**Background**
Panel builders who start 15 kW pumps, fans and compressors wire up star-delta starters by hand from loose contactors and a timer. It takes time, and wiring faults show only when the motor is first started. We want a ready-wired, open star-delta starter for closed, earthed and locked cabinets. The installer adds only fuses, an overload relay, start and stop buttons, the supply and six motor leads. Volume: 20,000 a year.

**Goals**
- Start a 15 kW, 400 V, 50 Hz motor (30 A line) in star and change to delta by itself. The star contacts must be open before the delta contacts close.
- Star time adjustable from the front, from 5 s or less to 50 s or more.
- Show from the front which contactors are in.
- 100,000 starts, up to 12 an hour.
- Works cost of €60 or less.

**Constraints**
- Ten 18 mm rail modules (180 mm) wide, at most 155 mm deep from the panel, 2.2 kg.
- Fits the EN 60715 rail 35 x 7.5, and comes off whole with one screwdriver and no more than 30 N at any point. It can also be fixed to a bare panel with M4 screws.
- Control at 24 V DC, 85 to 110 %. Each contactor holds on 1.5 W or less. The cabinet's supply gives 6 A for 0.2 s.
- Main cables to 10 mm²; control wires 0.75 to 1.5 mm² with ferrules.
- Between phases, 5.5 mm clearance and 6.3 mm creepage, or solid insulation.
- Ambient −5 to 40 °C. A knock of 10 g for 10 ms must not close a contactor.
- We are a switchgear maker with toolroom, presses, moulding, machining, coil winding, welding, plating and assembly. Suppliers cover castings, turned parts, rubber, springs, sintered parts, extrusions, fasteners, electronics and print.

**Design reasoning**

**What 15 kW asks of each contactor**

In delta the 30 A line current splits, so the mains and delta contactors each carry 30/√3 = 17.3 A. The star contactor needs only about 10 A. The hard case for the magnets is 85 % voltage with a hot coil; for the 24 V supply it is 110 % with a cold one.

**One contactor, used three times**

A smaller star contactor would save copper, but it needs a second set of moulds and dies. The €60 aim decides: one frame, 44.9 mm wide at a pitch of 45, gives 60,000 contactors a year from one set of tools. Only the built-in auxiliary differs: a make contact in the mains unit, a break contact in the other two.

The order is mains, delta, star, timer, so each pair that shares a power bridge stands side by side. The row measures 157.6 mm. Extra auxiliary contacts could sit beside the contactors, but one column of terminals takes 8.8 mm, or 26 mm for three, and only 22 mm is left. They go in front, where a block adds 40 mm to the 97 mm contactor. The block's slider hooks on to the contact carrier, and its front end is the position flag.

**Closing hard, holding on little**

At 85 % voltage and 80 °C the coil takes 20.4 V / 13.3 Ω = 1.5 A, about 31 W. Getting those ampere-turns from 1.5 W would need some 20 times the copper, and each winding already holds about 90 g. That breaks the 2.2 kg limit. So a small board gives the coil full voltage for 0.1 s, then chops it to about 0.16 A: 0.16² × 10.8 = 0.3 W in the copper. The board is drawn bare; its circuit and the timer's aren't in the model yet.

With 780 turns there are 1,190 ampere-turns at the worst voltage. Across two 5.5 mm gaps that gives 0.136 T, and on 656 mm² of pole face about 4.8 N before leakage. I expect 4.2 N, against 3.45 N of springs and friction. The armature is flat and light, so that a knock does not throw it shut.

**Eight millimetres of gap from four of travel**

A single-break contact would need 8 mm of travel for an 8 mm gap, and magnet pull falls steeply with distance. A bridge that breaks at both ends needs 4 mm. Another 1.5 mm of overtravel compresses the contact spring to 6.1 mm × 0.98 N/mm = 6 N a bridge, and leaves something for wear.

Bridges and fixed contacts are copper, 2 x 5.5 mm. The bridge is weakest beside its centre hole: 17.3 A / 6.6 mm² = 2.6 A/mm². Silver-nickel tips take the arc, and a steel U beyond each pair draws it outward. The carrier runs between the arcs, so it is glass-filled polyester, a thermoset that does not melt.

**Star out before delta in**

A mechanical lever between the two contactors would add parts and openings in both housings. I interlock them electrically: each coil is fed through the other's break contact, and the timer waits 50 ms between them. When a coil's supply goes dead, its board opens the freewheeling path, so the contactor should be open within about 15 ms. A welded main tip holds the carrier 4 mm in, while the break contact closes only in the last 1.5 mm of the return, so delta stays locked out. The interlock does not stop a hand: through open flag windows someone could push both contactors in, which would short the three phases. So a clear pane closes each window. It is 0.8 mm polycarbonate on a ledge in the block's cover, and the flag ends 0.4 mm behind it. The front cover is closed between the coil screws, where an opening would let a screwdriver on to the carrier's side arm, 12 mm behind. The front block has wire mouths only at its terminals, since through an empty bay the slider could be levered in. The weakness that remains is a front block taken off, which bares the carrier's head. A yellow label above the block's release lever says to isolate the supply first, but nothing enforces it. This stays open: the front cover needs a guard round the head, or the buyer must say whether the label is enough.

**Joining three phases in a small space**

Six loose wires would bring back the wiring faults. Flat copper links join the poles instead, their spines one behind the other at a pitch of 4 mm. At 1.5 mm thick they lie 2.5 mm apart, too little in air, so the plastic is moulded round them. A link is smallest in its spine, 3.4 x 1.5 mm: 17.3 / 5.1 = 3.4 A/mm².

A plain screw and washer would have to grip cable and link in one stack. In the box clamp the cable lies behind the fixed contact and the prong in front of it. Neighbouring clamps are only 2.1 mm apart, so walls stand between them. Supply cables enter through knock-outs, motor cables through open holes.

**On and off the rail**

Each foot has fixed hooks above and a sprung catch below. The catch spring gives 5.35 mm × 2.2 N/mm = 12 N when fully open. Each catch parks open on a step, so one screwdriver frees all four in turn and the row tilts off. Four keys hold the contactors' bases together; the timer hooks on to the star contactor's base.

**Processes at this volume**

Housings are injection moulded: glass-filled nylon for bases, contact housings and block cases, unfilled nylon for the covers and the timer's two shells. Die-cast metal housings would need earthing and lining. Contacts, links and terminals are stamped, with bend radii near one thickness. Cores are stacked 0.5 mm laminations with ground pole faces. Clamps are folded from strip and tapped through two laps. Tips are sintered discs, welded on. Flag panes are punched from polycarbonate sheet and glued in. Screws, spring pins, trimmer and ties are bought.

**Order of assembly**

1. Load each base with catch, cushion, core, coil with its board, and return springs.
2. Fill the contact housing with tipped contacts, clamps, arc plates and carrier; pin on the armature and fit the main screws.
3. Snap the housing on the base, plug in the coil terminals, and screw on the cover.
4. Slide on the front block.
5. Key the bases together and push the timer up on to the star contactor.
6. Clamp in the bridges and star comb, then wire, tie and test.

**Check against the brief**

- Width: met. 157.6 mm over housings and label, about 165 mm with the wire loop below the timer, of 180 mm.
- Depth: met. 137.2 mm, plus 2.5 mm of rail behind the foot, is 139.7 mm of the 155 mm allowed.
- Mass: estimated 1.9 kg with wires; to be weighed.
- Change-over and star time: 3 to 60 s over 240° of dial, and 50 ms against 15 ms; to be tested.
- Position shown: met. The flag sinks 5.5 mm behind its clear pane.
- 100,000 starts, up to 12 an hour: to be tested, with the starting current's heat.
- Rail: met, 12 N at each catch and about 19 N to lift the 1.9 kg, against 30 N. Panel: to be tested. The contactors have M4 holes, but housings and power bridges overhang them, so the driver must lean past. The timer has no holes and hangs on the star contactor's base.
- Closing at 85 %: to be tested. With springs, gap and resistance all at their worst I expect 3.7 N against 3.6 N, which is thin: a 0.3 V drop in the board uses it up. Softer return springs are needed, and the knock sum redone.
- Holding: about 0.4 W expected; to be measured.
- Supply: to be measured. Two coils at −5 °C and 26.4 V take 2 × 2.7 = 5.4 A for 0.1 s, which leaves 0.6 A for the timer and tolerances.
- Main cables: met for size, with a 6.2 x 6 mm room in the clamp for a conductor about 4 mm across. Not met for strength: 3 N m on the M5 screw pulls about 3 kN, which even spread evenly bends the clamp's floor to some 500 MPa, while DC01 yields by 280 MPa. It needs thicker or stronger strip, then a torque test.
- Control wires: to be tested. A ferrule goes on each side of a contactor's terminal screw, but two of 1.5 mm² are tight in the 7.3 mm mouths, which may have to widen. The M3 threads have only 3.6 turns, so 0.5 N m is the limit.
- Clearance and creepage: solid plastic between the links' spines. Where neighbouring prongs leave it they are 6.3 mm apart sideways and 2.5 mm in depth, so about 6.8 mm, which is close to the 6.3 mm creepage; to be measured, like the paths between poles inside the contactors.
- Ambient, and heating at 30 A line current: to be tested.
- Knock: about 1.7 mm of the 4 mm gap expected; to be tested.
- Cost: not costed; a priced parts list must come before release. The shared frame, stamped metal and snap joints serve it.

design.py (build123d, millimetres) builds the pieces and their assembly, and ends with product, the parts list, where each made piece names the folder of its shop programs. Its other words: bodies: what moves as one, the first standing still; joins: how the copies of a body hold; joints: a tree, each at 0 in the pose drawn; stops: copies that meet at the end of a range; followers: pushed along until they touch; springs: their two ends; order: each copy with the way it comes from, and how far; show: about six seconds of the product at work; stands: false if it is held, hung or bolted down; mounted: what a wall, door or bench holds; yearly: how many are made in a year; spec: the ratings, loads, sizes and flows of such a product; tools: tool points with their payload; harnesses: wires and cables with their ends, holds and runs, cut to length. Part 1 of 2:

FILE: design.py
"""Star-delta starter: three contactors with front auxiliary blocks, a timer, three power bridges and the control wiring.

Pieces are drawn as seen from the front: x to the right, y up, z out from the mounting panel.
"""
from itertools import pairwise
from math import copysign, radians, tan

from build123d import *


DRAFT = 0.5
AXIS_HEIGHT = 50  # of the rail's centre line
PITCH = 45
LEFT, RIGHT, MIDDLE = -17.95, 26.95, 4.5  # a contactor's sides, from its middle pole

# Rail foot for the EN 60715 top-hat rail 35 x 7.5
FOOT, FLOOR, RIM = 5, 7, 1.8
RAIL_RECESS, HOOK_TIP, LIP_SLOT, HOOK_X, TIMER_HOOK_X = 35.3, 15.5, 1.3, (-16.5, 0, 16.5), (-6, 0, 6)
RECESS_LAND, RECESS_RELIEF = 1.2, 2.6
CATCH_W, CATCH_Z, CATCH_TRAVEL, CATCH_PARK, CATCH_SHOULDER, CATCH_TAIL = 9, (1.5, 4.8), 2.8, 2.5, -18.8, -48
CATCH_PIN_Y, CATCH_PIN_D, CATCH_PIN_L, CATCH_SEAT = -32.5, 2.5, 8, -20.5

# Base
BASE_Y, FLANGE_Y, BASE_TOP = 37, 45.5, 58
BASE_ROOM = (-16, 25, -35, 35)
FIXING_X, FIXING_Y, FIXING_D = 15.5, 41, 4.5  # M4, diagonally
RIDGE_W, RIDGE_LIP, RIDGE_Y = 2.3, 0.6, (39.8, 42)
LATCH_W, LATCH_Z, LATCH_PLAY = 18, (46.3, 49.4), 0.2
POCKET_Y, TOE_Y, CLAW_TOP, TIMER_SLIDE = 22.5, (27, 30, 33.5), 30, 4.3  # where the timer hooks on

# Magnet
STROKE, OVERTRAVEL = 5.5, 1.5
GAP = STROKE - OVERTRAVEL
STACK, CORE_Y, CENTRE_LEG, OUTER_LEG, YOKE, ARMATURE_YOKE, RESIDUAL_GAP = 16, 29, 20, 10.5, 6, 4, 0.15
CUSHION_T, CORE_BACK, POLE_FACE, ARMATURE_BACK = 2.8, 9, 44.5, 56.5
ARMATURE_PIN_Z, ARMATURE_PIN_D, ARMATURE_PIN_L = 53, 3, 20
ARMATURE_FLOAT = 0.3  # the carrier's holes pass the pin uncompressed; it pulls on their rear side
BOBBIN_Z, BOBBIN_FLANGE, TUBE_X, TUBE_Y, COIL_BUILD = (CORE_BACK + YOKE, 44), 1.2, STACK / 2 + 1.5, CENTRE_LEG / 2 + 1.5, 5.8
COIL_PIN_X, COIL_PIN_Y, COIL_PIN_Z, COIL_PIN_D, COIL_PIN_L, PIN_BOSS_TOP, LEAD_Y = 15.8, 5.5, 43.5, 1, 9, 47, 8
COIL_BOARD_X, COIL_BOARD_Y, COIL_BOARD_Z, BOARD_T, BOARD_PLAY = (14.3, 24.7), 33.5, 50, 1.6, 0.3
COIL_PIN_HOLE, RETURN_X, RETURN_SEAT = 1.1, 13, 60
CLIP_X, CLIP_W, CLIP_T, CLIP_H = 1.3, 2.4, 0.3, 5.6

# Main poles
POLE_PITCH, SCREW_Y, HOUSING_Y, HOUSING_TOP, COVER_TOP = 11.3, 31, 42.5, 95, 97
COVER_SCREW, COVER_SCREW_SEAT, BOSS_TOP = (POLE_PITCH / 2, 21.5), 94.6, 93.2
CHAMBER_W, CHAMBER_FLOOR, END_WALL = 10.1, 60, (35.2, 37.6)
CONTACT_T, CONTACT_W, RISER_Y, PAD_TOP, TIP_Y, TIP_T = 2, 5.5, 21, 76, 9.5, 1.2
CLAMP_W, CLAMP_L, CLAMP_T, CLAMP_R, CLAMP_SHUT = 9.2, 8, 1.5, 0.8, 0.14
CABLE_ROOM, PRONG_ROOM, MAIN_SCREW_L, MAIN_HEAD_H = 6, 2.2, 12, 3.2  # an open M5 box terminal, behind and before the pad
ARC_W, ARC_Y, ARC_Z, ARC_T = 9.1, (13.5, 18), (63.5, 76), 0.8
ARM_TOP, PAD_REAR, CLAMP_H = CHAMBER_FLOOR + CONTACT_T, PAD_TOP - CONTACT_T, CABLE_ROOM + CONTACT_T + PRONG_ROOM
SILL, SCREW_STOP = ARM_TOP + 2 * TIP_T + GAP, PAD_TOP + PRONG_ROOM + MAIN_SCREW_L + MAIN_HEAD_H
WINDOW_TOP, WEB_TOP, COLUMN, WEB_Y, HEAD_Z = 82, 84.5, 9, 2.95, (102.5, 104.5, 106.5)
SHUTTER_X, SHUTTER_Y, SHUTTER_Z = (18.25, 19.6), 7.5, (65.8, 88)

# Control contacts and terminals
SHEET, COLLAR_H, WIRE_CORE, WASHER_W, WASHER_L, MOUTH_W = 0.8, 1, 1.6, 6.8, 5.6, 7.3
AUX_TIP_Y, AUX_TIP_D, AUX_TIP_T, AUX_W, AUX_WINDOW, SLIDER_Y = 4, 2.5, 0.8, 3.6, 8, 2
AUX_RISE = SHEET + 2 * AUX_TIP_T + GAP  # from a make contact's seat to its bridge's sill
AUX_SEAT, AUX_END, AUX_RISER_Y, COIL_SEAT, COIL_END, COIL_LEG_Y, COIL_LEG_X = 65.5, 40.6, 15.5, 86, 23.8, 13.5, 1.6
AUX_SILL = AUX_SEAT + AUX_RISE
BREAK_BRIDGE = AUX_SILL + AUX_WINDOW - OVERTRAVEL  # front face of the break contact's bridge

# Terminal strip on a contactor's right
STRIP_X, STRIP_Y, STRIP_TOP, STRIP_STEP, STRIP_SKIRT = 21.7, 25.5, 96, 72.5, 88
COIL_SCREW_Y, AUX_SCREW_Y = 19.5, 36

# Auxiliary block
BLOCK_X, BLOCK_Y, BAY_Y, NECK_Y, BLOCK_TOP, BLOCK_FRONT = 17.9, 19, 15.3, 12.5, 135.5, 137
BLOCK_PITCH, BLOCK_SCREW_Y, BAY_W, FLAG_X, SLOPE_Z = 8.8, 9, 7, -8.8, (108, 116)
BLOCK_POLES = [FLAG_X - BLOCK_PITCH / 2, FLAG_X + BLOCK_PITCH / 2]
TAB_Z, TAB_SLOT_Z, PANE_T = 131.8, (133, 134.3), 0.8
BLOCK_FLOOR, BLOCK_SEAT, BLOCK_WEB_Y, SCREW_OPEN = 113, 125, 13.3, 4
BLOCK_SPRING_X, BLOCK_SPRING_SEAT, NECK_WALL, BLOCK_SLIDE = 5.6, 125.5, 1.3, 4.5
LUG_X, LUG_W, LUG_Z = 12, 4.4, (98.8, 100.5)
LEVER_X, LEVER_END, LEVER_Z, TOOTH_Y = BLOCK_PITCH / 2, -27, (98.2, 99.5), -24
BLOCK_SILL = BLOCK_FLOOR + AUX_RISE

# Power bridges and keys
SLAB_Y, SLAB_Z, STAR_Y, STAR_Z = (42.6, 47.6), (66, 96.8), 52, (72.5, 79)
LINK_T, LINK_R, LINK_STEP, PRONG_W, JOGGLE_Y, JOGGLE_ANGLE = 1.5, 1.2, 4, 5, 39, 60
CABLE_Z, POCKET_Z = (SLAB_Z[0] + 1.3, PAD_TOP - 1), (86.5, SLAB_Z[1] - 2)
PRONG_Z = PAD_TOP + LINK_T / 2
SPINE_Z = [PRONG_Z + LINK_STEP * k for k in (2, 1, 0)]
KEY_Z, KEY_TOP, KEY_W = (28, 43), 50, 7.6
KEY_NOTCH_Y, KEY_NOTCH_Z = 39.5, (41.6, 43.2)

# Timer
TIMER_X, TIMER_HALF, TIMER_Y, NOSE_Y, PANEL_Y = 128.25, 11.2, 40, 28.8, 38.3
TIMER_BAND, TIMER_JOINT, TIMER_STEP, TIMER_FRONT, TIMER_WALL = 12, 54, 84, 108, 1.5
TIMER_PITCH, TIMER_SCREW_Y, LAMP_Y, LAMP_PITCH, LAMP_W, LAMP_H = 6.8, 24.3, -16.5, 4, 2.8, 2
TIMER_BOARD_X, TIMER_BOARD_Z, BOARD_NOSE_Y, BOARD_Y = -6.5, (24, 105.5), 18, 37.9
TONGUE_Z, TONGUE_W, TONGUE_T, TONGUE_PINS = 93.3, 3.2, 1.2, (16, 13, 10)
CAGE_W, CAGE_L, CAGE_H, CAGE_T, CAGE_R = 5.2, 5, 6, 0.8, 0.5
TONGUE_HOLE, TRIMMER_HOLE, TRIMMER_LEG_Y = 1.9, 1.3, 2.5
TIMER_SLIT_Y, TIMER_SLIT_W, TIMER_BARB_Y = (26, 37.3), 2.5, (27, 35)
LAMP_Z, TRIMMER_Z, DIAL_D, DIAL_TURN = (103.2, 100, 96.8), (96, 101), 12, 120

LABEL_T, WIRE_D, BUNDLE_D = 0.2, 2.6, 5.5
FERRULE_TUBE, FERRULE_COLLAR = 6, 5  # DIN 46228-4, 1 mm2

# Compression springs: wire, outside diameter, active coils, free length, fitted length
SPRINGS = {
    "Return spring": (0.5, 5.4, 13, 19.4, RETURN_SEAT - BOBBIN_Z[1]),
    "Contact spring": (0.5, 4.8, 7, 16.2, WINDOW_TOP - SILL - CONTACT_T),
    "Make spring": (0.25, 3, 7, 10, AUX_WINDOW - SHEET),
    "Break spring": (0.25, 3, 7, 10, AUX_WINDOW - SHEET - OVERTRAVEL),
    "Slider spring": (0.25, 4, 8, 18, BLOCK_SPRING_SEAT - BLOCK_FLOOR),
    "Catch spring": (0.45, 3, 11, 13.3, CATCH_SEAT - CATCH_PIN_Y - CATCH_PIN_D / 2),
}

CUT, KEEP = Mode.SUBTRACT, Mode.INTERSECT
SIDE_VIEW, END_VIEW = Plane.YZ, Plane.XZ
POLES = [Pos(POLE_PITCH * i, 0) for i in (-1, 0, 1)]
ENDS = [Rot(0, 0, 0), Rot(0, 0, 180)]
BAYS = [Pos(BLOCK_PITCH * (i - 1.5), 0) for i in range(4)]
TIMER_COLUMNS = [Pos(TIMER_PITCH * i, 0) for i in (-1, 0, 1)]
LUGS = [Pos(x, y) for x in (-LUG_X, LUG_X) for y in (-NECK_Y, NECK_Y - NECK_WALL)]


def lean(length):
    return length * tan(radians(DRAFT))


def ends(x=0):
    """The upper and the lower end of a pole at x."""
    return [Pos(x, 0) * end for end in ENDS]


def mirrored(half):
    """An outline from its right half."""
    return half + [(-x, y) for x, y in reversed(half)]


def drafted(sketch, start, end, mode, angle, plane):
    """Extrudes a sketch that has its full size at start, and narrows towards end."""
    neutral = plane.offset(start)
    with BuildPart() as body:
        extrude(neutral * sketch, end - start, dir=plane.z_dir)
        if angle:
            sides = [face for face in body.faces() if abs(face.normal_at().dot(plane.z_dir)) < 0.5]
            draft(sides, neutral, angle if end > start else -angle)
    add(body.part, mode=mode)


def prism(outline, start, end, mode=Mode.ADD, angle=DRAFT, plane=Plane.XY, corner=0):
    with BuildSketch() as shape:
        with BuildLine():
            Polyline(outline, close=True)
        make_face()
        if corner:
            fillet(shape.vertices(), corner)
    drafted(shape.sketch, start, end, mode, angle, plane)


def block(x0, x1, y0, y1, start, end, mode=Mode.ADD, angle=DRAFT, plane=Plane.XY, corner=0):
    prism([(x0, y0), (x1, y0), (x1, y1), (x0, y1)], start, end, mode, angle, plane, corner)


def post(x, y, d, start, end, mode=Mode.ADD, angle=DRAFT, plane=Plane.XY):
    with BuildSketch() as shape:
        with Locations((x, y)):
            Circle(d / 2)
    drafted(shape.sketch, start, end, mode, angle, plane)


def bent_strip(path, t, r, x0, x1):
    """Strip from x0 to x1 along a middle line of (y, z) points, with the inner radius r."""
    with BuildPart() as strip:
        with BuildSketch(SIDE_VIEW.offset(x0)):
            for side in (Side.LEFT, Side.RIGHT):
                with BuildLine():
                    FilletPolyline(path, radius=r + t / 2)
                    offset(amount=t / 2, side=side)
                make_face()
        extrude(amount=x1 - x0, dir=(1, 0, 0))
    add(strip.part)


def tapped_collar(y, seat):
    """M3 thread in a collar that is drawn out behind the sheet."""
    post(0, y, 3 + SHEET, seat, seat - COLLAR_H, angle=0)
    post(0, y, 3, seat - COLLAR_H, seat + SHEET, CUT, 0)


def rail_foot(half, hooks, cored_to):
    """DIN foot in a block of the width 2 x half: recess, fixed hooks above, the catch's tunnel below.
    The lower wall is relieved behind the lip, so that the hooks lift off at a tilt of 5 degrees."""
    lip, slot = RAIL_RECESS / 2, CATCH_W / 2 + 0.35
    relief = [(-lip - lean(RECESS_LAND), FOOT - RECESS_LAND), (-lip - RECESS_RELIEF, 3), (-lip - RECESS_RELIEF - 0.1, 0)]
    prism([(lip + lean(FOOT), 0), (lip, FOOT), (-lip, FOOT), *relief], -half - 1, half + 1, CUT, 0, SIDE_VIEW)
    with Locations([(x, 0) for x in hooks]):
        block(-2.2, 2.2, HOOK_TIP - 0.2, lip, FLOOR, FOOT - LIP_SLOT, CUT, 0)
        prism([(lip + 1, 1), (lip + 1, FOOT - LIP_SLOT), (HOOK_TIP + 0.8, FOOT - LIP_SLOT), (HOOK_TIP, FOOT - LIP_SLOT - 0.7), (HOOK_TIP, 1)], -2, 2, angle=0, plane=SIDE_VIEW)
    for side in (-1, 1):
        with Locations(ENDS):
            block(side * (slot + RIM), side * (half - RIM), POCKET_Y, cored_to, 0, FOOT, CUT)
    block(-slot, slot, 20, cored_to, 0, FOOT, CUT)
    block(-slot, slot, CATCH_Z[0] - 0.35, CATCH_Z[1] + 0.35, BASE_Y + 0.5, lip, CUT, plane=END_VIEW)
    block(-slot, slot, -FLANGE_Y - 1, -BASE_Y, 0, FOOT + 0.15, CUT)
    block(-slot - 1.5, slot + 1.5, CATCH_SHOULDER - CATCH_TRAVEL, -lip + 1, 0, FOOT, CUT)
    post(0, CATCH_PIN_Y, 5.5, FLOOR, FLOOR + 2.5)
    post(0, CATCH_PIN_Y, CATCH_PIN_D, FLOOR + 2.5, FOOT - 1, CUT, 0)


def make_base():
    half, low, high = RIGHT - MIDDLE, *RIDGE_Y
    inner = half - RIDGE_W
    ridge = [(inner, BASE_Y), (inner, low), (inner - RIDGE_LIP, low), (inner - RIDGE_LIP, high), (half, high)]
    flange = [(7.5, FLANGE_Y - 2), (7.5, FLANGE_Y), (half, FLANGE_Y)]
    with BuildPart() as foot:
        prism(mirrored(flange + [(x, -y) for x, y in reversed(flange)]), FOOT, 0)
        prism(mirrored(ridge + [(x, -y) for x, y in reversed(ridge)]), FOOT, BASE_TOP)
        with Locations((-MIDDLE, 0)):
            block(*BASE_ROOM, BASE_TOP, FLOOR, CUT)
        rail_foot(half, HOOK_X, BASE_ROOM[3])
        block(half - RIM - 1, half + 1, POCKET_Y, TOE_Y[1] + 0.15, 0, FOOT, CUT)  # takes the timer's toe
        block(-12, 12, BASE_Y + 0.5, FLANGE_Y - 3.5, 0, 3, CUT)
        with Locations(ENDS):
            post(FIXING_X, FIXING_Y, FIXING_D, 0, FOOT, CUT)
            block(-half, half, KEY_NOTCH_Y, high, *KEY_NOTCH_Z, CUT, 0)
            block(-LATCH_W / 2 - 0.3, LATCH_W / 2 + 0.3, LATCH_Z[0] - 0.3, LATCH_Z[1] + LATCH_PLAY, BASE_Y + 1, 34, CUT, 0, END_VIEW)
    with BuildPart() as base:
        with Locations((MIDDLE, 0)):
            add(foot.part)
        x, y = STACK / 2 + 0.2, CORE_Y + 0.2
        block(-x - 1.5, x + 1.5, -y - 1.5, y + 1.5, FLOOR, 14)  # nest of the core
        block(-x, x, -y, y, 14, FLOOR, CUT)
        with Locations([(0, y) for y in (-30, -10, 10, 30)]):  # ribs under the coil board
            block(17.8, 25.5, -1, 1, FLOOR, COIL_BOARD_Z - BOARD_PLAY)
    return base.part


def make_catch():
    """Rail catch with a steep ramp, a nose that wedges behind the rail's lip, and an eye for a screwdriver. Pulled out and
    pressed towards the panel, it stays open with its step on the tunnel's mouth, until the tail is lifted"""
    x, (rear, front), nose, step = CATCH_W / 2, CATCH_Z, FOOT - LIP_SLOT, CATCH_PARK - BASE_Y
    with BuildPart() as catch:
        block(-x, x, CATCH_TAIL, CATCH_SHOULDER + 0.5, front, rear)
        block(-x - 1.5, x + 1.5, CATCH_SHOULDER, -HOOK_TIP + 0.2, front, 0.2)
        prism([(-17.7, front), (-17.7, nose + 0.4), (-HOOK_TIP, nose), (-HOOK_TIP, nose - 0.5), (-17.8, 0.2), (-15, 0.2), (-15, front)], -7, 7, CUT, 0, SIDE_VIEW)
        block(-1.65, 1.65, CATCH_PIN_Y - CATCH_PIN_D / 2, CATCH_SEAT, rear, front, CUT)
        block(-2.8, 2.8, CATCH_TAIL + 1.4, CATCH_TAIL + 3, rear, front, CUT)
        block(-2.8, 2.8, CATCH_TAIL + 4.6, step - 1.5, rear, front - 1.5, CUT)
        prism([(step, rear), (step, rear + 0.8), (CATCH_SEAT - 1.5, rear)], -x, x, CUT, 0, SIDE_VIEW)
    return catch.part


def make_cushion():
    """EPDM sponge, drawn free; squeezed by 29 %, it presses core and bobbin against the housing's legs"""
    with BuildPart() as cushion:
        block(-STACK / 2, STACK / 2, -CORE_Y, CORE_Y, 0, CUSHION_T, angle=0, corner=1)
    return cushion.part


def e_section(height, yoke, centre_short=0):
    inner, leg = CORE_Y - OUTER_LEG, CENTRE_LEG / 2
    return mirrored([(CORE_Y, 0), (CORE_Y, height), (inner, height), (inner, yoke), (leg, yoke), (leg, height - centre_short)])


def make_core(stock=0):
    """The centre leg is ground short, so that the magnet lets go"""
    with BuildPart() as core:
        prism(e_section(POLE_FACE - CORE_BACK + stock, YOKE, 0 if stock else RESIDUAL_GAP), -STACK / 2, STACK / 2, angle=0, plane=SIDE_VIEW)
    return core.part


def make_armature(stock=0):
    """Flat and light, so that a knock does not close the contactor"""
    with BuildPart() as armature:
        prism(e_section(ARMATURE_BACK - POLE_FACE - STROKE + stock, ARMATURE_YOKE), -STACK / 2, STACK / 2, angle=0, plane=SIDE_VIEW)
        with Locations(ENDS):
            prism([(CORE_Y - 9, 0), (CORE_Y, 0), (CORE_Y, 3.5)], -STACK, STACK, CUT, 0, SIDE_VIEW)
        post(0, ARMATURE_BACK - ARMATURE_PIN_Z, ARMATURE_PIN_D, -STACK, STACK, CUT, 0, SIDE_VIEW)
    return armature.part


def make_bobbin():
    (rear, front), x, y = BOBBIN_Z, TUBE_X + COIL_BUILD, TUBE_Y + COIL_BUILD + 0.7
    with BuildPart() as bobbin:
        for side in (-1, 1):
            block(-TUBE_X, TUBE_X, rear, front, 0, side * TUBE_Y, plane=END_VIEW)
            block(-x, x, rear - 1, rear + BOBBIN_FLANGE + 0.1, 0, side * y, plane=END_VIEW)
            block(-x, x + 2.2, front - BOBBIN_FLANGE - 0.1, front + 1, 0, side * y, plane=END_VIEW)
        block(-20, 20, -20, 20, rear, front, KEEP, 0)
        for end in BOBBIN_Z:
            block(-STACK / 2 - 0.35, STACK / 2 + 0.35, -CENTRE_LEG / 2 - 0.35, CENTRE_LEG / 2 + 0.35, end, (rear + front) / 2, CUT)
        for side in (-1, 1):
            post(side * RETURN_X, 0, 4.1, front, front + 2)
            post(COIL_PIN_X, side * COIL_PIN_Y, 3, front, PIN_BOSS_TOP)
            post(COIL_PIN_X, side * COIL_PIN_Y, COIL_PIN_D - 0.01, PIN_BOSS_TOP, COIL_PIN_Z, CUT, 0)
            block(TUBE_X, x + 3, side * LEAD_Y - 0.5, side * LEAD_Y + 0.5, front, front - 2, CUT, 0)  # passes the wire's end
    return bobbin.part


def make_winding():
    """Its two ends come out through the flange, and are wrapped round the pins"""
    start, end, x, top = BOBBIN_Z[0] + BOBBIN_FLANGE + 0.1, BOBBIN_Z[1] - BOBBIN_FLANGE - 0.1, COIL_PIN_X - 0.8, PIN_BOSS_TOP + 0.6
    with BuildPart() as winding:
        with BuildSketch(Plane.XY.offset(start)):
            RectangleRounded(2 * (TUBE_X + COIL_BUILD), 2 * (TUBE_Y + COIL_BUILD), COIL_BUILD)
            RectangleRounded(2 * TUBE_X, 2 * TUBE_Y, 0.1, mode=CUT)
        extrude(amount=end - start)
        for side in (-1, 1):
            block(x - 0.2, x + 0.2, side * (LEAD_Y - 0.2), side * (LEAD_Y + 0.2), end, top, angle=0)
            block(x - 0.2, x + 0.2, side * COIL_PIN_Y, side * LEAD_Y, top - 0.4, top, angle=0)
            post(COIL_PIN_X, side * COIL_PIN_Y, COIL_PIN_D + 0.8, top - 0.4, top + 0.8, angle=0)
            post(COIL_PIN_X, side * COIL_PIN_Y, COIL_PIN_D, top - 0.4, top + 0.8, CUT, 0)
    return winding.part


def make_coil_pin():
    """Knurled where it sits in the bobbin"""
    with BuildPart() as pin:
        post(0, 0, COIL_PIN_D, 0, COIL_PIN_L, angle=0)
    return pin.part


def make_coil_board():
    with BuildPart() as board:
        block(*COIL_BOARD_X, -COIL_BOARD_Y, COIL_BOARD_Y, 0, BOARD_T, angle=0)
        post(RETURN_X, 0, 9.4, 0, BOARD_T, CUT, 0)  # keeps the 24 V copper away from the return spring
        for side in (-1, 1):
            post(COIL_PIN_X, side * COIL_PIN_Y, COIL_PIN_HOLE, 0, BOARD_T, CUT, 0)
    return board.part


def make_coil_clip():
    """Sprung jaws on the coil board, drawn free; their flared mouth finds a coil terminal's leg"""
    with BuildPart() as clip:
        bent_strip(mirrored([(1.5, CLIP_H), (0.3, CLIP_H - 1.4), (2, CLIP_T / 2)]), CLIP_T, 2 * CLIP_T, -CLIP_W / 2, CLIP_W / 2)
    return clip.part


def aux_window(x, sill):
    """Window for a control bridge, with a peg on each sill for the bridge and its spring."""
    block(x - AUX_W / 2 - 0.25, x + AUX_W / 2 + 0.25, sill, sill + AUX_WINDOW, -5, 5, CUT, 0, END_VIEW)
    post(x, 0, 1.4, sill, sill + 2.6, angle=0)
    post(x, 0, 1.4, sill + AUX_WINDOW, sill + AUX_WINDOW - 2.6, angle=0)


def make_carrier():
    """Its stem stays in the cover's slot over the whole stroke, and ends in a T-head for the auxiliary block.
    The shutter on its side arm parts the 400 V poles from the control contacts"""
    edge, cheek, x, saddle, (neck, head, top) = POLE_PITCH + COLUMN / 2, STACK / 2 + 0.2, COLUMN / 2, ARMATURE_BACK + 0.15, HEAD_Z
    web = [(cheek, saddle), (cheek, 50), (cheek + 1.6, 50), (cheek + 1.6, RETURN_SEAT), (edge - 0.5, RETURN_SEAT), (edge - 0.5, WEB_TOP)]
    with BuildPart() as carrier:
        block(-2, 2, -SLIDER_Y, SLIDER_Y, head, top, angle=0, corner=1)
        with Locations(ENDS):
            prism([(SLIDER_Y - 1, head), (SLIDER_Y, head), (SLIDER_Y, head + 0.6)], -3, 3, CUT, 0, SIDE_VIEW)
        block(-1, 1, -SLIDER_Y + 0.1, SLIDER_Y - 0.1, neck, top, angle=0, corner=0.9)
        block(-2, 2, -SLIDER_Y, SLIDER_Y, HOUSING_TOP - 1, neck, angle=0)
        prism(mirrored(web), -WEB_Y, WEB_Y, angle=0, plane=END_VIEW)
        block(edge - 1, STRIP_X + 3.3, AUX_SILL - 2, AUX_SILL + AUX_WINDOW + 2, -SLIDER_Y, SLIDER_Y, angle=0, plane=END_VIEW)
        aux_window(STRIP_X, AUX_SILL)
        for side in (-1, 1):
            block(-x, x, saddle, HOUSING_TOP, 0, side * x, plane=END_VIEW)
            with Locations(POLES[0], POLES[2]):
                block(-x, x, RETURN_SEAT + 1, HOUSING_TOP, 0, side * x, plane=END_VIEW)
            block(*SHUTTER_X, *SHUTTER_Z, 0, side * SHUTTER_Y, plane=END_VIEW)
            post(side * RETURN_X, 0, 4.1, RETURN_SEAT, RETURN_SEAT - 2, angle=0)
        with Locations(POLES):
            for side in (-1, 1):
                block(-CONTACT_W / 2 - 0.25, CONTACT_W / 2 + 0.25, SILL - lean(x), WINDOW_TOP + lean(x), side * x, 0, CUT, plane=END_VIEW)
                block(-x + 1.5, x - 1.5, WINDOW_TOP + 2, HOUSING_TOP - 2, side * x, side * 0.8, CUT, plane=END_VIEW)
            post(0, 0, 2, SILL - 1, SILL + 4.5, angle=0)
            post(0, 0, 3.4, WINDOW_TOP + 1, WINDOW_TOP - 2, angle=0)
        post(0, ARMATURE_PIN_Z + ARMATURE_FLOAT, ARMATURE_PIN_D + 2 * ARMATURE_FLOAT, -edge, edge, CUT, 0, SIDE_VIEW)
    return carrier.part


def make_housing():
    wall, slot, plate, (arc_foot, arc_top) = RIGHT - 1.5, COLUMN / 2 + 0.2, ARC_W / 2, ARC_Z
    (inner, outer), mouth, sill, back = END_WALL, CLAMP_W / 2 - CLAMP_T, PAD_REAR - CABLE_ROOM, SCREW_Y - CLAMP_L / 2 - 0.2
    with BuildPart() as housing:
        block(LEFT, -LEFT, -HOUSING_Y, HOUSING_Y, BASE_TOP, HOUSING_TOP)
        with Locations(POLES):
            block(-CHAMBER_W / 2, CHAMBER_W / 2, -HOUSING_Y - 1, HOUSING_Y + 1, HOUSING_TOP, CHAMBER_FLOOR, CUT)
        block(-17, 17, -ARC_Y[1] - 1.3, ARC_Y[1] + 1.3, CHAMBER_FLOOR, ARM_TOP, angle=0)
        with Locations(ENDS):
            block(-17, 17, inner, outer, CHAMBER_FLOOR, PAD_TOP + PRONG_ROOM)
            block(-17, 17, back - 1.4, back, CHAMBER_FLOOR, PAD_REAR)  # carries the pad and stops the cable
            block(-17, 17, SCREW_Y - 0.7, SCREW_Y + 0.7, CHAMBER_FLOOR, sill - CLAMP_T)  # stops the open clamp
            block(-17, 17, ARC_Y[0] - 1.3, ARC_Y[1] + 1.3, ARM_TOP, arc_top)
            post(*COVER_SCREW, 5.5, CHAMBER_FLOOR, BOSS_TOP)
        with Locations([pole * end for pole in POLES for end in ENDS]):
            block(-plate + ARC_T, plate - ARC_T, 11, 19.5, arc_top, ARM_TOP, CUT)
            block(-plate - 0.12, plate + 0.12, ARC_Y[0] - 0.2, ARC_Y[1] + 0.2, arc_top, arc_foot, CUT)
            block(-CONTACT_W / 2 - 0.1, CONTACT_W / 2 + 0.1, TIP_Y - CONTACT_W / 2 - 0.1, 19.4, ARM_TOP, CHAMBER_FLOOR, CUT, 0)
            prism(mirrored([(mouth, inner - 1), (mouth, inner + 0.9), (mouth + 1.3, outer + 0.1)]), PAD_TOP + PRONG_ROOM, sill, CUT)  # tapered entry
            block(-0.7, 0.7, RISER_Y + CONTACT_T / 2 + 0.05, back - 1, CHAMBER_FLOOR, PAD_REAR - 2.5)  # backs the riser
        with Locations(POLES):
            block(-slot, slot, -slot, slot, ARM_TOP, BASE_TOP, CUT)
        block(-POLE_PITCH, POLE_PITCH, -WEB_Y - 0.55, WEB_Y + 0.55, HOUSING_TOP, BASE_TOP, CUT)
        block(POLE_PITCH, 19, -SLIDER_Y - 0.5, SLIDER_Y + 0.5, HOUSING_TOP, ARM_TOP + 1, CUT)
        with Locations(ENDS):
            post(*COVER_SCREW, 8.4, HOUSING_TOP, BOSS_TOP, CUT)
            post(*COVER_SCREW, 2.4, BOSS_TOP, 84, CUT)
        # Terminal strip
        block(17, RIGHT, -HOUSING_Y, HOUSING_Y, BASE_TOP, CHAMBER_FLOOR)
        block(wall, RIGHT, -HOUSING_Y, HOUSING_Y, BASE_TOP, STRIP_SKIRT)
        for side in (-1, 1):
            block(STRIP_X, RIGHT + 1, side * (STRIP_Y - 3.3), side * (HOUSING_Y + 1), STRIP_SKIRT, STRIP_STEP, CUT)
        with Locations(ends(STRIP_X)):
            block(-AUX_W / 2, AUX_W / 2, AUX_TIP_Y - 1, AUX_TIP_Y + 1, CHAMBER_FLOOR, AUX_SEAT)
            for y0, y1 in ((31.2, 32.8), (39, HOUSING_Y - 0.3)):
                block(-4.3, 4.3, y0, y1, CHAMBER_FLOOR, AUX_SEAT)
            block(-0.8, 0.8, AUX_END + 0.1, HOUSING_Y - 0.4, AUX_SEAT, AUX_SEAT + SHEET)
            for side in (-1, 1):
                block(side * 2.7, side * 4.5, COIL_LEG_Y - 2.1, COIL_LEG_Y - 0.3, CHAMBER_FLOOR, COIL_SEAT)
                block(side * 2.7, side * 4.5, COIL_SCREW_Y - 2.5, COIL_SCREW_Y + 2.5, CHAMBER_FLOOR, COIL_SEAT)
            block(COIL_LEG_X - 1.2, COIL_LEG_X + 1.1, COIL_LEG_Y - 0.6, COIL_LEG_Y + 0.6, CHAMBER_FLOOR, BASE_TOP, CUT, 0)
            post(0, AUX_SCREW_Y, 3.8, CHAMBER_FLOOR, BASE_TOP, CUT)  # clears the screw's tip
        # Rear: legs on the bobbin and the board, locating ribs, latches
        with Locations([(x, y) for x in (-12.3, 12.3) for y in (-11, 11)]):
            block(-1.5, 1.5, -1.5, 1.5, BASE_TOP, BOBBIN_Z[1])
        with Locations(ends(MIDDLE)):
            for side in (-1, 1):
                block(side * 18.4, side * 20.4, 29.5, 31.5, BASE_TOP, COIL_BOARD_Z + BOARD_T + BOARD_PLAY)
            y = BASE_ROOM[3] - 0.15
            block(-LATCH_W / 2, LATCH_W / 2, y - 1.4, y, BASE_TOP, LATCH_Z[0])
            prism([(y - 0.5, LATCH_Z[0]), (y + 0.6, LATCH_Z[1] - 0.6), (y + 0.6, LATCH_Z[1]), (y - 0.5, LATCH_Z[1])], 0.5 - LATCH_W / 2, LATCH_W / 2 - 0.5, angle=0, plane=SIDE_VIEW)
    return housing.part


def make_front_cover():
    left, right, rear, rib = -LEFT, RIGHT - 0.25, STRIP_TOP - 2, CHAMBER_W / 2 - 0.2
    (toe, lug), tooth = LUG_Z, LEVER_Z[0] + 0.7
    with BuildPart() as cover:
        block(-BLOCK_X, BLOCK_X, -HOUSING_Y, HOUSING_Y, HOUSING_TOP, COVER_TOP, corner=0.5)
        block(left - 0.25, right, -STRIP_Y, STRIP_Y, rear, STRIP_TOP)
        block(right - 1.2, right, -STRIP_Y + 0.5, STRIP_Y - 0.5, rear, STRIP_SKIRT)
        with Locations([pole * end for pole in POLES for end in ENDS]):
            post(0, SCREW_Y, 9, HOUSING_TOP, SCREW_STOP)  # keeps the screw in, so that it drives its clamp open
            post(0, SCREW_Y, 6.6, COVER_TOP, SCREW_STOP, CUT, 5)
            block(-4.4, 4.4, HOUSING_Y - 1.4, HOUSING_Y - 0.1, HOUSING_TOP, HOUSING_TOP - 2.5)
            block(-rib, rib, ARC_Y[1] - 1.5, ARC_Y[1], HOUSING_TOP, ARC_Z[1])  # shuts the arc chamber and holds its plate down
            for side, end in ((-1, PAD_TOP), (1, PAD_TOP + PRONG_ROOM + 0.8)):  # guide the clamp and hold the fixed contact down
                block(-rib, rib, SCREW_Y + side * (CLAMP_L / 2 + 0.2), SCREW_Y + side * (CLAMP_L / 2 + 1.7), HOUSING_TOP, end)
        for x, y, end in ((-POLE_PITCH / 2, WEB_Y, WEB_TOP), (POLE_PITCH / 2, WEB_Y, WEB_TOP), (1.5 * POLE_PITCH, SLIDER_Y, AUX_SILL + AUX_WINDOW + 2)):
            block(x - 0.7, x + 0.7, -y - 0.3, y + 0.3, HOUSING_TOP, end + 0.4)  # shuts the carrier's slot in a wall
        with Locations(ENDS):
            post(*COVER_SCREW, 8, HOUSING_TOP, BOSS_TOP)
            post(*COVER_SCREW, 6.2, COVER_TOP, COVER_SCREW_SEAT, CUT)
            post(*COVER_SCREW, 3.2, COVER_SCREW_SEAT, BOSS_TOP, CUT)
        block(-2.3, 2.3, -SLIDER_Y - 0.3, SLIDER_Y + 0.3, COVER_TOP, HOUSING_TOP, CUT)
        with Locations(LUGS):  # hooks and tooth for the auxiliary block
            block(-LUG_W / 2, LUG_W / 2, -2.1, NECK_WALL, COVER_TOP, lug)
            throat = [(-0.15, HOUSING_TOP), (-0.1, toe), (NECK_WALL - 0.4, toe), (NECK_WALL + 0.2, toe + 0.5), (NECK_WALL + 0.25, HOUSING_TOP)]
            prism(throat, -LUG_W / 2 - 0.2, LUG_W / 2 + 0.2, CUT, 0, SIDE_VIEW)
        ramp = [(TOOTH_Y, COVER_TOP), (TOOTH_Y, tooth), (TOOTH_Y + 0.6, tooth), (TOOTH_Y + 2.5, tooth - 1), (TOOTH_Y + 2.5, COVER_TOP)]
        prism(ramp, LEVER_X - 1.6, LEVER_X + 1.6, angle=0, plane=SIDE_VIEW)
        for side in (-1, 1):  # steps over the built-in auxiliary terminals
            slant = lean(rear - STRIP_STEP)
            step = [(STRIP_Y - 1.4, rear), (STRIP_Y - 1.4 + slant, STRIP_STEP), (HOUSING_Y - 0.3, STRIP_STEP), (HOUSING_Y - 0.3, STRIP_STEP + 1.5), (STRIP_Y + slant, STRIP_STEP + 1.5), (STRIP_Y, rear)]
            prism([(side * y, z) for y, z in step], left, right, angle=0, plane=SIDE_VIEW)
            block(right - 1.2, right, side * (STRIP_Y - 3), side * (STRIP_Y - 0.5), rear, COIL_SEAT - 6)
        with Locations(ends(STRIP_X)):
            post(0, COIL_SCREW_Y, 6, STRIP_TOP, rear, CUT)
            post(0, AUX_SCREW_Y, 5, STRIP_STEP + 1.5, STRIP_STEP, CUT)
            block(-MOUTH_W / 2 - 0.15, MOUTH_W / 2 + 0.15, STRIP_Y - 2, STRIP_Y + 1, COIL_SEAT, COIL_SEAT + 5, CUT, 0)  # wire mouth
            block(-3, 3, COIL_SCREW_Y - 4.3, COIL_SCREW_Y - 3.1, rear, COIL_SEAT + SHEET)
            block(-AUX_W / 2, AUX_W / 2, 5.7, 7, rear, BREAK_BRIDGE + 2 * AUX_TIP_T + SHEET)  # backs a break contact at its tip
            block(-3, 3, AUX_SCREW_Y - 4.5, AUX_SCREW_Y - 3.2, STRIP_STEP, AUX_SEAT + SHEET)
    return cover.part


def make_fixed_contact():
    arm, pad, neck = CHAMBER_FLOOR + CONTACT_T / 2, PAD_TOP - CONTACT_T / 2, CONTACT_W / 2
    with BuildPart() as contact:
        bent_strip([(5, arm), (RISER_Y, arm), (RISER_Y, pad), (40, pad)], CONTACT_T, CONTACT_T, -6, 6)
        block(-neck, neck, TIP_Y - neck, SCREW_Y + CLAMP_L / 2, 50, 90, KEEP, 0, corner=0.8)
    return contact.part


def make_moving_bridge():
    with BuildPart() as bridge:
        with BuildSketch():
            SlotCenterToCenter(2 * TIP_Y, CONTACT_W, rotation=90)
            Circle(1.1, mode=CUT)
        extrude(amount=CONTACT_T)
    return bridge.part


def make_tip(d=CONTACT_W - 0.3, t=TIP_T):
    with BuildPart() as tip:
        post(0, 0, d, 0, t, angle=0)
        chamfer(tip.edges().sort_by(Axis.Z)[-1], t / 4)
    return tip.part


def make_aux_tip():
    return make_tip(AUX_TIP_D, AUX_TIP_T)


def make_arc_plate():
    """A steel U beyond the tips, on ledges and clear of both contacts; it draws the arc outward and splits it in two"""
    x, depth, height = (ARC_W - ARC_T) / 2, ARC_Y[1] - ARC_Y[0], ARC_Z[1] - ARC_Z[0]
    with BuildPart() as plate:
        bent_strip([(-x, depth + 1), (-x, ARC_T / 2), (x, ARC_T / 2), (x, depth + 1)], ARC_T, ARC_T, 0, height)
        block(0, height, -ARC_W, ARC_W, 0, depth, KEEP, 0)
    return plate.part


def lift_clamp(w, length, window, t, r, screw):
    """A box folded from strip, tapped through its two lapped ends. The screw bears on the conductor in its window,
    and draws the floor (z = 0) against the cable behind that conductor."""
    x, under, over = w / 2, window + t, window + 2 * t + r / 2
    with BuildPart() as box:
        with BuildSketch(SIDE_VIEW):
            with BuildLine():
                FilletPolyline((t + r / 5 - x, under), (x, under), (x, -t), (-x, -t), (-x, over), (x, over), radius=r + t)
                offset(amount=t, side=Side.LEFT)
            make_face()
        extrude(amount=length / 2, both=True)
        if screw:
            post(0, 0, screw, window / 2, over, CUT, 0)
    return box.part


def make_clamp(screw=5):
    """Box terminal: a cable of up to 16 mm2 behind the pad, and a link's prong before it"""
    return lift_clamp(CLAMP_W, CLAMP_L, CLAMP_H, CLAMP_T, CLAMP_R, screw)


def pan_screw(d, length, head_d, head_h, slot=True):
    """Pan head with a cross recess; terminal screws have a slot as well."""
    with BuildPart() as screw:
        post(0, 0, head_d, 0, head_h, angle=0)
        fillet(screw.edges().sort_by(Axis.Z)[-1], head_h / 2)
        post(0, 0, d, 0, -length, angle=0)
        with Locations(Rot(0, 0, 30), Rot(0, 0, 120)):
            prism(mirrored([(d / 8, head_h / 4), (d / 2, head_h)]), -d / 9, d / 9, CUT, 0, END_VIEW)
        if slot:
            with Locations(Rot(0, 0, 30)):
                block(-head_d, head_d, -d / 9, d / 9, head_h, head_h * 0.65, CUT, 0)
    return screw.part


def make_main_screw():
    return pan_screw(5, MAIN_SCREW_L, 8, MAIN_HEAD_H)


def make_control_screw():
    with BuildPart() as screw:
        add(pan_screw(3, 8, 5.4, 2.2).moved(Pos(0, 0, SHEET)))
        block(-WASHER_W / 2, WASHER_W / 2, -WASHER_L / 2, WASHER_L / 2, 0, SHEET, angle=0, corner=0.6)
    return screw.part


def make_aux_bridge():
    with BuildPart() as bridge:
        with BuildSketch():
            RectangleRounded(AUX_W, 2 * AUX_TIP_Y + AUX_TIP_D, 1)
            Circle(0.8, mode=CUT)
        extrude(amount=SHEET)
    return bridge.part


def make_side_contact(breaks):
    """Terminal of the built-in auxiliary: flat for a make contact, stepped over the bridge for a break contact"""
    low, high, start = AUX_SEAT + SHEET / 2, BREAK_BRIDGE + 2 * AUX_TIP_T + SHEET / 2, AUX_TIP_Y - 1.5
    pad = AUX_SCREW_Y - 4.7
    tip = [(-2.5, SHUTTER_Y + 1), (-AUX_W / 2, SHUTTER_Y + 1), (-AUX_W / 2, start), (AUX_W / 2, start), (AUX_W / 2, SHUTTER_Y + 3), (-0.3, SHUTTER_Y + 3)]
    plan = [*tip, (-0.3, pad), (3.5, pad), (3.5, AUX_END), (-3.5, AUX_END), (-3.5, pad), (-2.5, pad)]
    with BuildPart() as contact:
        if breaks:
            bent_strip([(1, high), (AUX_RISER_Y, high), (AUX_RISER_Y, low), (43, low)], SHEET, SHEET, -5, 5)
        else:
            block(-5, 5, 1, 43, AUX_SEAT, AUX_SEAT + SHEET, angle=0)
        prism(plan, 60, 90, KEEP, 0, corner=0.3)
        tapped_collar(AUX_SCREW_Y, AUX_SEAT)
    return contact.part


def make_coil_terminal():
    """Its leg plugs into a clip on the coil board"""
    pad, neck, tip = COIL_SEAT + SHEET / 2, COIL_SEAT - 2.5, COIL_BOARD_Z + BOARD_T + 1.5
    with BuildPart() as terminal:
        bent_strip([(COIL_LEG_Y, 45), (COIL_LEG_Y, pad), (26, pad)], SHEET, SHEET, -5, 5)
        block(-3.5, 3.5, 10, COIL_END, tip, 90, KEEP, 0, corner=0.4)
        for side in (-1, 1):
            block(COIL_LEG_X + side, side * 5, 10, 15, tip, neck, CUT, 0)
        tapped_collar(COIL_SCREW_Y, COIL_SEAT)
    return terminal.part


def make_block_case():
    """It slides down on to the front cover's four hooks, until its lever drops over the tooth. Lifting the lever frees it."""
    room, (under, over) = BAY_Y - 1.15, LEVER_Z
    bays = [point for bay in BAYS for x in [bay.position.X] for point in ((x - BAY_W / 2, BLOCK_Y), (x - BAY_W / 2, BAY_Y), (x + BAY_W / 2, BAY_Y), (x + BAY_W / 2, BLOCK_Y))]
    top = [(-BLOCK_X, BLOCK_Y), *bays, (BLOCK_X, BLOCK_Y)]
    slope = [(BLOCK_Y, SLOPE_Z[1]), (NECK_Y + lean(11), SLOPE_Z[0]), (NECK_Y, COVER_TOP), (BLOCK_Y + 1, COVER_TOP), (BLOCK_Y + 1, SLOPE_Z[1])]
    with BuildPart() as case:
        prism(top + [(-x, -y) for x, y in top], BLOCK_TOP, COVER_TOP)
        with Locations(ENDS):
            prism(slope, -20, 20, CUT, 0, SIDE_VIEW)
        block(-16.4, 16.4, -NECK_Y + NECK_WALL, NECK_Y - NECK_WALL, COVER_TOP, BLOCK_FLOOR - 1.5, CUT)
        with Locations(BAYS):
            block(-MOUTH_W / 2, MOUTH_W / 2, -room, room, BLOCK_TOP, BLOCK_FLOOR, CUT)
        with Locations([bay * end for bay in BAYS for end in ENDS]):
            block(-BAY_W / 2 - 0.3, BAY_W / 2 + 0.3, BAY_Y - 0.5, BLOCK_Y - 1.05, BLOCK_TOP, TAB_Z)
            prism([(17.5, TAB_SLOT_Z[0] + 0.1), (18.4, TAB_SLOT_Z[0] + 0.1), (17.9, TAB_SLOT_Z[1] - 0.1), (17.5, TAB_SLOT_Z[1] - 0.1)], -1.8, 1.8, angle=0, plane=SIDE_VIEW)
        with Locations([place for x in BLOCK_POLES for place in ends(x)]):
            block(-MOUTH_W / 2, MOUTH_W / 2, room - 1, BAY_Y + 0.3, BLOCK_TOP, BLOCK_SEAT, CUT)  # wire mouth; an empty bay has none, so that no tool reaches the slider
            for side in (-1, 1):  # ribs under the terminals
                for y in (BLOCK_SCREW_Y - 2.7, BLOCK_SCREW_Y + 1.7):
                    block(side * 2.1, side * 4, y, y + 1.2, BLOCK_FLOOR, BLOCK_SEAT)
        block(BLOCK_POLES[0] - 3.5, 3.6, -SLIDER_Y - 0.4, SLIDER_Y + 0.4, BLOCK_TOP, BLOCK_FLOOR - 1.5, CUT)
        post(BLOCK_SPRING_X, 0, 3.1, BLOCK_FLOOR, BLOCK_FLOOR + 1.5)
        with Locations(LUGS):
            block(-LUG_W / 2 - 0.2, LUG_W / 2 + 0.2, -1, NECK_WALL + 1, LUG_Z[0] - 0.1, LUG_Z[1] + LATCH_PLAY, CUT, 0)
        with Locations((LEVER_X, 0)):
            block(-3.2, 3.2, under, over, NECK_Y - 0.5, -LEVER_END, plane=END_VIEW)
            block(-1.9, 1.9, TOOTH_Y - LATCH_PLAY, TOOTH_Y + 2.8, under, over, CUT)
    return case.part


def make_block_cover():
    with BuildPart() as cover:
        block(-BLOCK_X, BLOCK_X, -BLOCK_Y, BLOCK_Y, BLOCK_TOP, BLOCK_FRONT, corner=0.4)
        with Locations([bay * end for bay in BAYS for end in ENDS]):
            block(-BAY_W / 2 + 0.1, BAY_W / 2 - 0.1, BLOCK_Y - 1, BLOCK_Y, BLOCK_TOP, TAB_Z)
            block(-2, 2, BLOCK_Y - 2, BLOCK_Y + 1, *TAB_SLOT_Z, CUT, 0)
        with Locations([place for x in BLOCK_POLES for place in ends(x)]):
            post(0, BLOCK_SCREW_Y, 6.6, BLOCK_FRONT, BLOCK_TOP, CUT, 12)
            block(-3.2, 3.2, BLOCK_SCREW_Y - 4.3, BLOCK_SCREW_Y - 3, BLOCK_TOP, BLOCK_SEAT + SHEET)  # holds the terminal down
        block(FLAG_X - 2.4, FLAG_X + 2.4, -1.5, 1.5, BLOCK_FRONT, BLOCK_TOP, CUT)
        block(FLAG_X - 3.4, FLAG_X + 3.4, -2.5, 2.5, BLOCK_FRONT, BLOCK_FRONT - PANE_T, CUT)  # seat of the flag's pane
    return cover.part


def make_slider():
    """Its front end is the position flag. Off the contactor its post rests on the block's cover, which keeps
    the T-slot in line with the carrier's head as the block slides on."""
    left, rear, front = BLOCK_POLES[0] - 3.1, BLOCK_SILL - 1.4, BLOCK_SILL + AUX_WINDOW + 1.6
    neck, head, top = HEAD_Z
    foot = [(2.8, rear + 1), (2.8, top + 2), (3.2, top + 2), (3.2, neck + 0.5), (1.2, neck + 0.5), (1.2, head), (2.2, head), (2.2, top + 0.4)]
    wing = [(left, rear), (2.8, rear), (2.8, BLOCK_SPRING_SEAT), (BLOCK_SPRING_X + 2, BLOCK_SPRING_SEAT), (BLOCK_SPRING_X + 2, front), (left, front)]
    with BuildPart() as slider:
        prism(wing, -SLIDER_Y, SLIDER_Y, angle=0, plane=END_VIEW)
        prism(mirrored(foot), -SLIDER_Y, SLIDER_Y, angle=0, plane=END_VIEW)
        block(BLOCK_SPRING_X - 1, BLOCK_SPRING_X + 1, -SLIDER_Y, SLIDER_Y, front, BLOCK_TOP - LATCH_PLAY, angle=0)
        block(FLAG_X - 2.15, FLAG_X + 2.15, front, BLOCK_FRONT - PANE_T - 0.4, -1.25, 1.25, angle=0, plane=END_VIEW)
        chamfer(slider.faces().sort_by(Axis.Z)[-1].edges(), 0.5)
        post(BLOCK_SPRING_X, 0, 3.1, BLOCK_SPRING_SEAT, BLOCK_SPRING_SEAT - 1.5, angle=0)
        for x in BLOCK_POLES:
            aux_window(x, BLOCK_SILL)
    return slider.part


def make_block_contact():
    arm, pad = BLOCK_FLOOR + SHEET / 2, BLOCK_SEAT + SHEET / 2
    with BuildPart() as contact:
        bent_strip([(1, arm), (BLOCK_WEB_Y, arm), (BLOCK_WEB_Y, pad), (1, pad)], SHEET, SHEET, -3.3, 3.3)
        block(-4, 4, 0, BLOCK_SCREW_Y - 3.5, BLOCK_SEAT - 1, BLOCK_SEAT + 2, CUT, 0)
        prism(mirrored([(4, 0), (4, 12), (AUX_W / 2, 12), (AUX_W / 2, AUX_TIP_Y - 1.5)]), BLOCK_FLOOR - 1, BLOCK_FLOOR + 2, CUT, 0)
        tapped_collar(BLOCK_SCREW_Y, BLOCK_SEAT)
    return contact.part


def joggle(spine):
    """The two corners of a link's middle line, from its prong to its spine."""
    run = (spine - PRONG_Z) / 2 / tan(radians(JOGGLE_ANGLE))
    return (JOGGLE_Y - run, PRONG_Z), (JOGGLE_Y + run, spine)


def pronged_link(places, spine, top):
    """Copper spine at the level spine, with a pointed prong for the box terminal at each of places"""
    x, tip = PRONG_W / 2, SCREW_Y - CLAMP_L / 2 + 0.2
    prong = [(x, SLAB_Y[0] + 0.8), (x, tip + 1.5), (x - 0.8, tip)]
    plan = [(place + u, y) for place in reversed(places) for u, y in mirrored(prong)][1:-1] + [(places[0] - x, top), (places[-1] + x, top)]
    with BuildPart() as link:
        if spine > PRONG_Z:
            bent_strip([(25, PRONG_Z), *joggle(spine), (top + 2, spine)], LINK_T, LINK_R, places[0] - 6, places[-1] + 6)
        else:
            block(places[0] - 6, places[-1] + 6, 25, top + 2, PAD_TOP, PAD_TOP + LINK_T, angle=0)
        prism(plan, 70, 90, KEEP, 0, corner=0.7)
    return link.part


def make_link(pole):
    """Joins this pole of two neighbouring contactors; the three spines lie one behind the other."""
    x = POLES[pole].position.X
    return pronged_link([x, x + PITCH], SPINE_Z[pole], SLAB_Y[1] - 0.8)


def make_star_comb():
    return pronged_link([pole.position.X for pole in POLES], PRONG_Z, STAR_Y - 3)

def make_bridge_case(supply):
    """Moulded over three links. The window passes the coil wire. The installer's cables pass open holes in the motor bridge, and scored knock-outs in the supply bridge."""
    (low, high), (rear, front), middle = SLAB_Y, SLAB_Z, PITCH / 2
    with BuildPart() as case:
        prism([(LEFT, rear), (middle - 5, rear), (middle - 5, 71.5), (middle + 5, 71.5), (middle + 5, rear), (PITCH - LEFT, rear), (PITCH - LEFT, front), (LEFT, front)], -low, -high, plane=END_VIEW)
        if supply:
            block(31, 36, rear + 0.1, front - 0.1, -high, -high - 4, plane=END_VIEW)
            block(42.5, 46.5, rear + 0.1, front - 7, -high, -high - 4, plane=END_VIEW)
        block(middle - 4.2, middle + 4.2, POCKET_Z[0], 91.5, -low, -high, CUT, plane=END_VIEW)
        with Locations([Pos(x, 0) * pole for x in (0, PITCH) for pole in POLES]):
            block(-4.2, 4.2, *CABLE_Z, -low, -high + 0.4 * supply, CUT, plane=END_VIEW)
            if supply:
                block(-3.4, 3.4, CABLE_Z[0] + 0.8, CABLE_Z[1] - 0.8, -high, -high + 1.2, plane=END_VIEW)
            block(-4.2, 4.2, *POCKET_Z, -low, -high + 1.5, CUT, plane=END_VIEW)
        prism([(0, rear), (low + lean(PRONG_Z - rear), rear), (low, PRONG_Z), (low + lean(front - PRONG_Z), front), (0, front)], -PITCH, 2 * PITCH, CUT, 0, SIDE_VIEW)  # draft
        for pole, spine in enumerate(SPINE_Z):
            with Locations(POLES[pole], Pos(PITCH, 0) * POLES[pole]):
                prism([(0, spine), (low + 0.1, spine), (low + 0.1 + lean(spine - rear), rear), (0, rear)], -3, 3, CUT, 0, SIDE_VIEW)
            add(make_link(pole), mode=CUT)
    return case.part


def make_star_cap():
    with BuildPart() as cap:
        for face in STAR_Z:
            prism(mirrored([(16.5, SLAB_Y[0]), (16.5, STAR_Y - 2.5), (14, STAR_Y)]), PRONG_Z, face)
        for start, end in ((STAR_Z[0] + 1, SLAB_Z[0]), (STAR_Z[1] - 1, 91)):  # cover the terminals' mouths
            block(-16.4, 16.4, SLAB_Y[0] + 0.04, SLAB_Y[0] + 1.4, start, end)
        add(make_star_comb(), mode=CUT)
    return cap.part


def make_key():
    """Snaps over the ridges of two neighbouring bases; its tongue drops into their notches."""
    (low, high), shrink = RIDGE_Y, lean(KEY_Z[0] - FOOT)
    neck = RIDGE_W - shrink + 0.1
    with BuildPart() as key:
        block(-KEY_W / 2, KEY_W / 2, BASE_Y - 0.15, KEY_TOP, *KEY_Z)
        barb = [(neck + 0.9, BASE_Y - 1), (neck, low - 1), (neck, low + shrink - 0.05), (neck + RIDGE_LIP, low + shrink - 0.05)]
        prism(mirrored([*barb, (neck + RIDGE_LIP, high + 1)]), *KEY_Z, CUT)
        block(-neck - RIDGE_LIP, neck + RIDGE_LIP, high, KEY_TOP - 1.5, KEY_Z[0], KEY_Z[1] - 1.2, CUT)
        block(-1.5, 1.5, KEY_NOTCH_Y + 0.3, high + 2, KEY_Z[1], KEY_Z[1] - 1.2)
        with Locations([(side * KEY_W / 2, KEY_TOP - 1.8 * i) for side in (-1, 1) for i in (1, 2, 3)]):
            post(0, 0, 1.1, *reversed(KEY_Z), CUT)  # grip
    return key.part
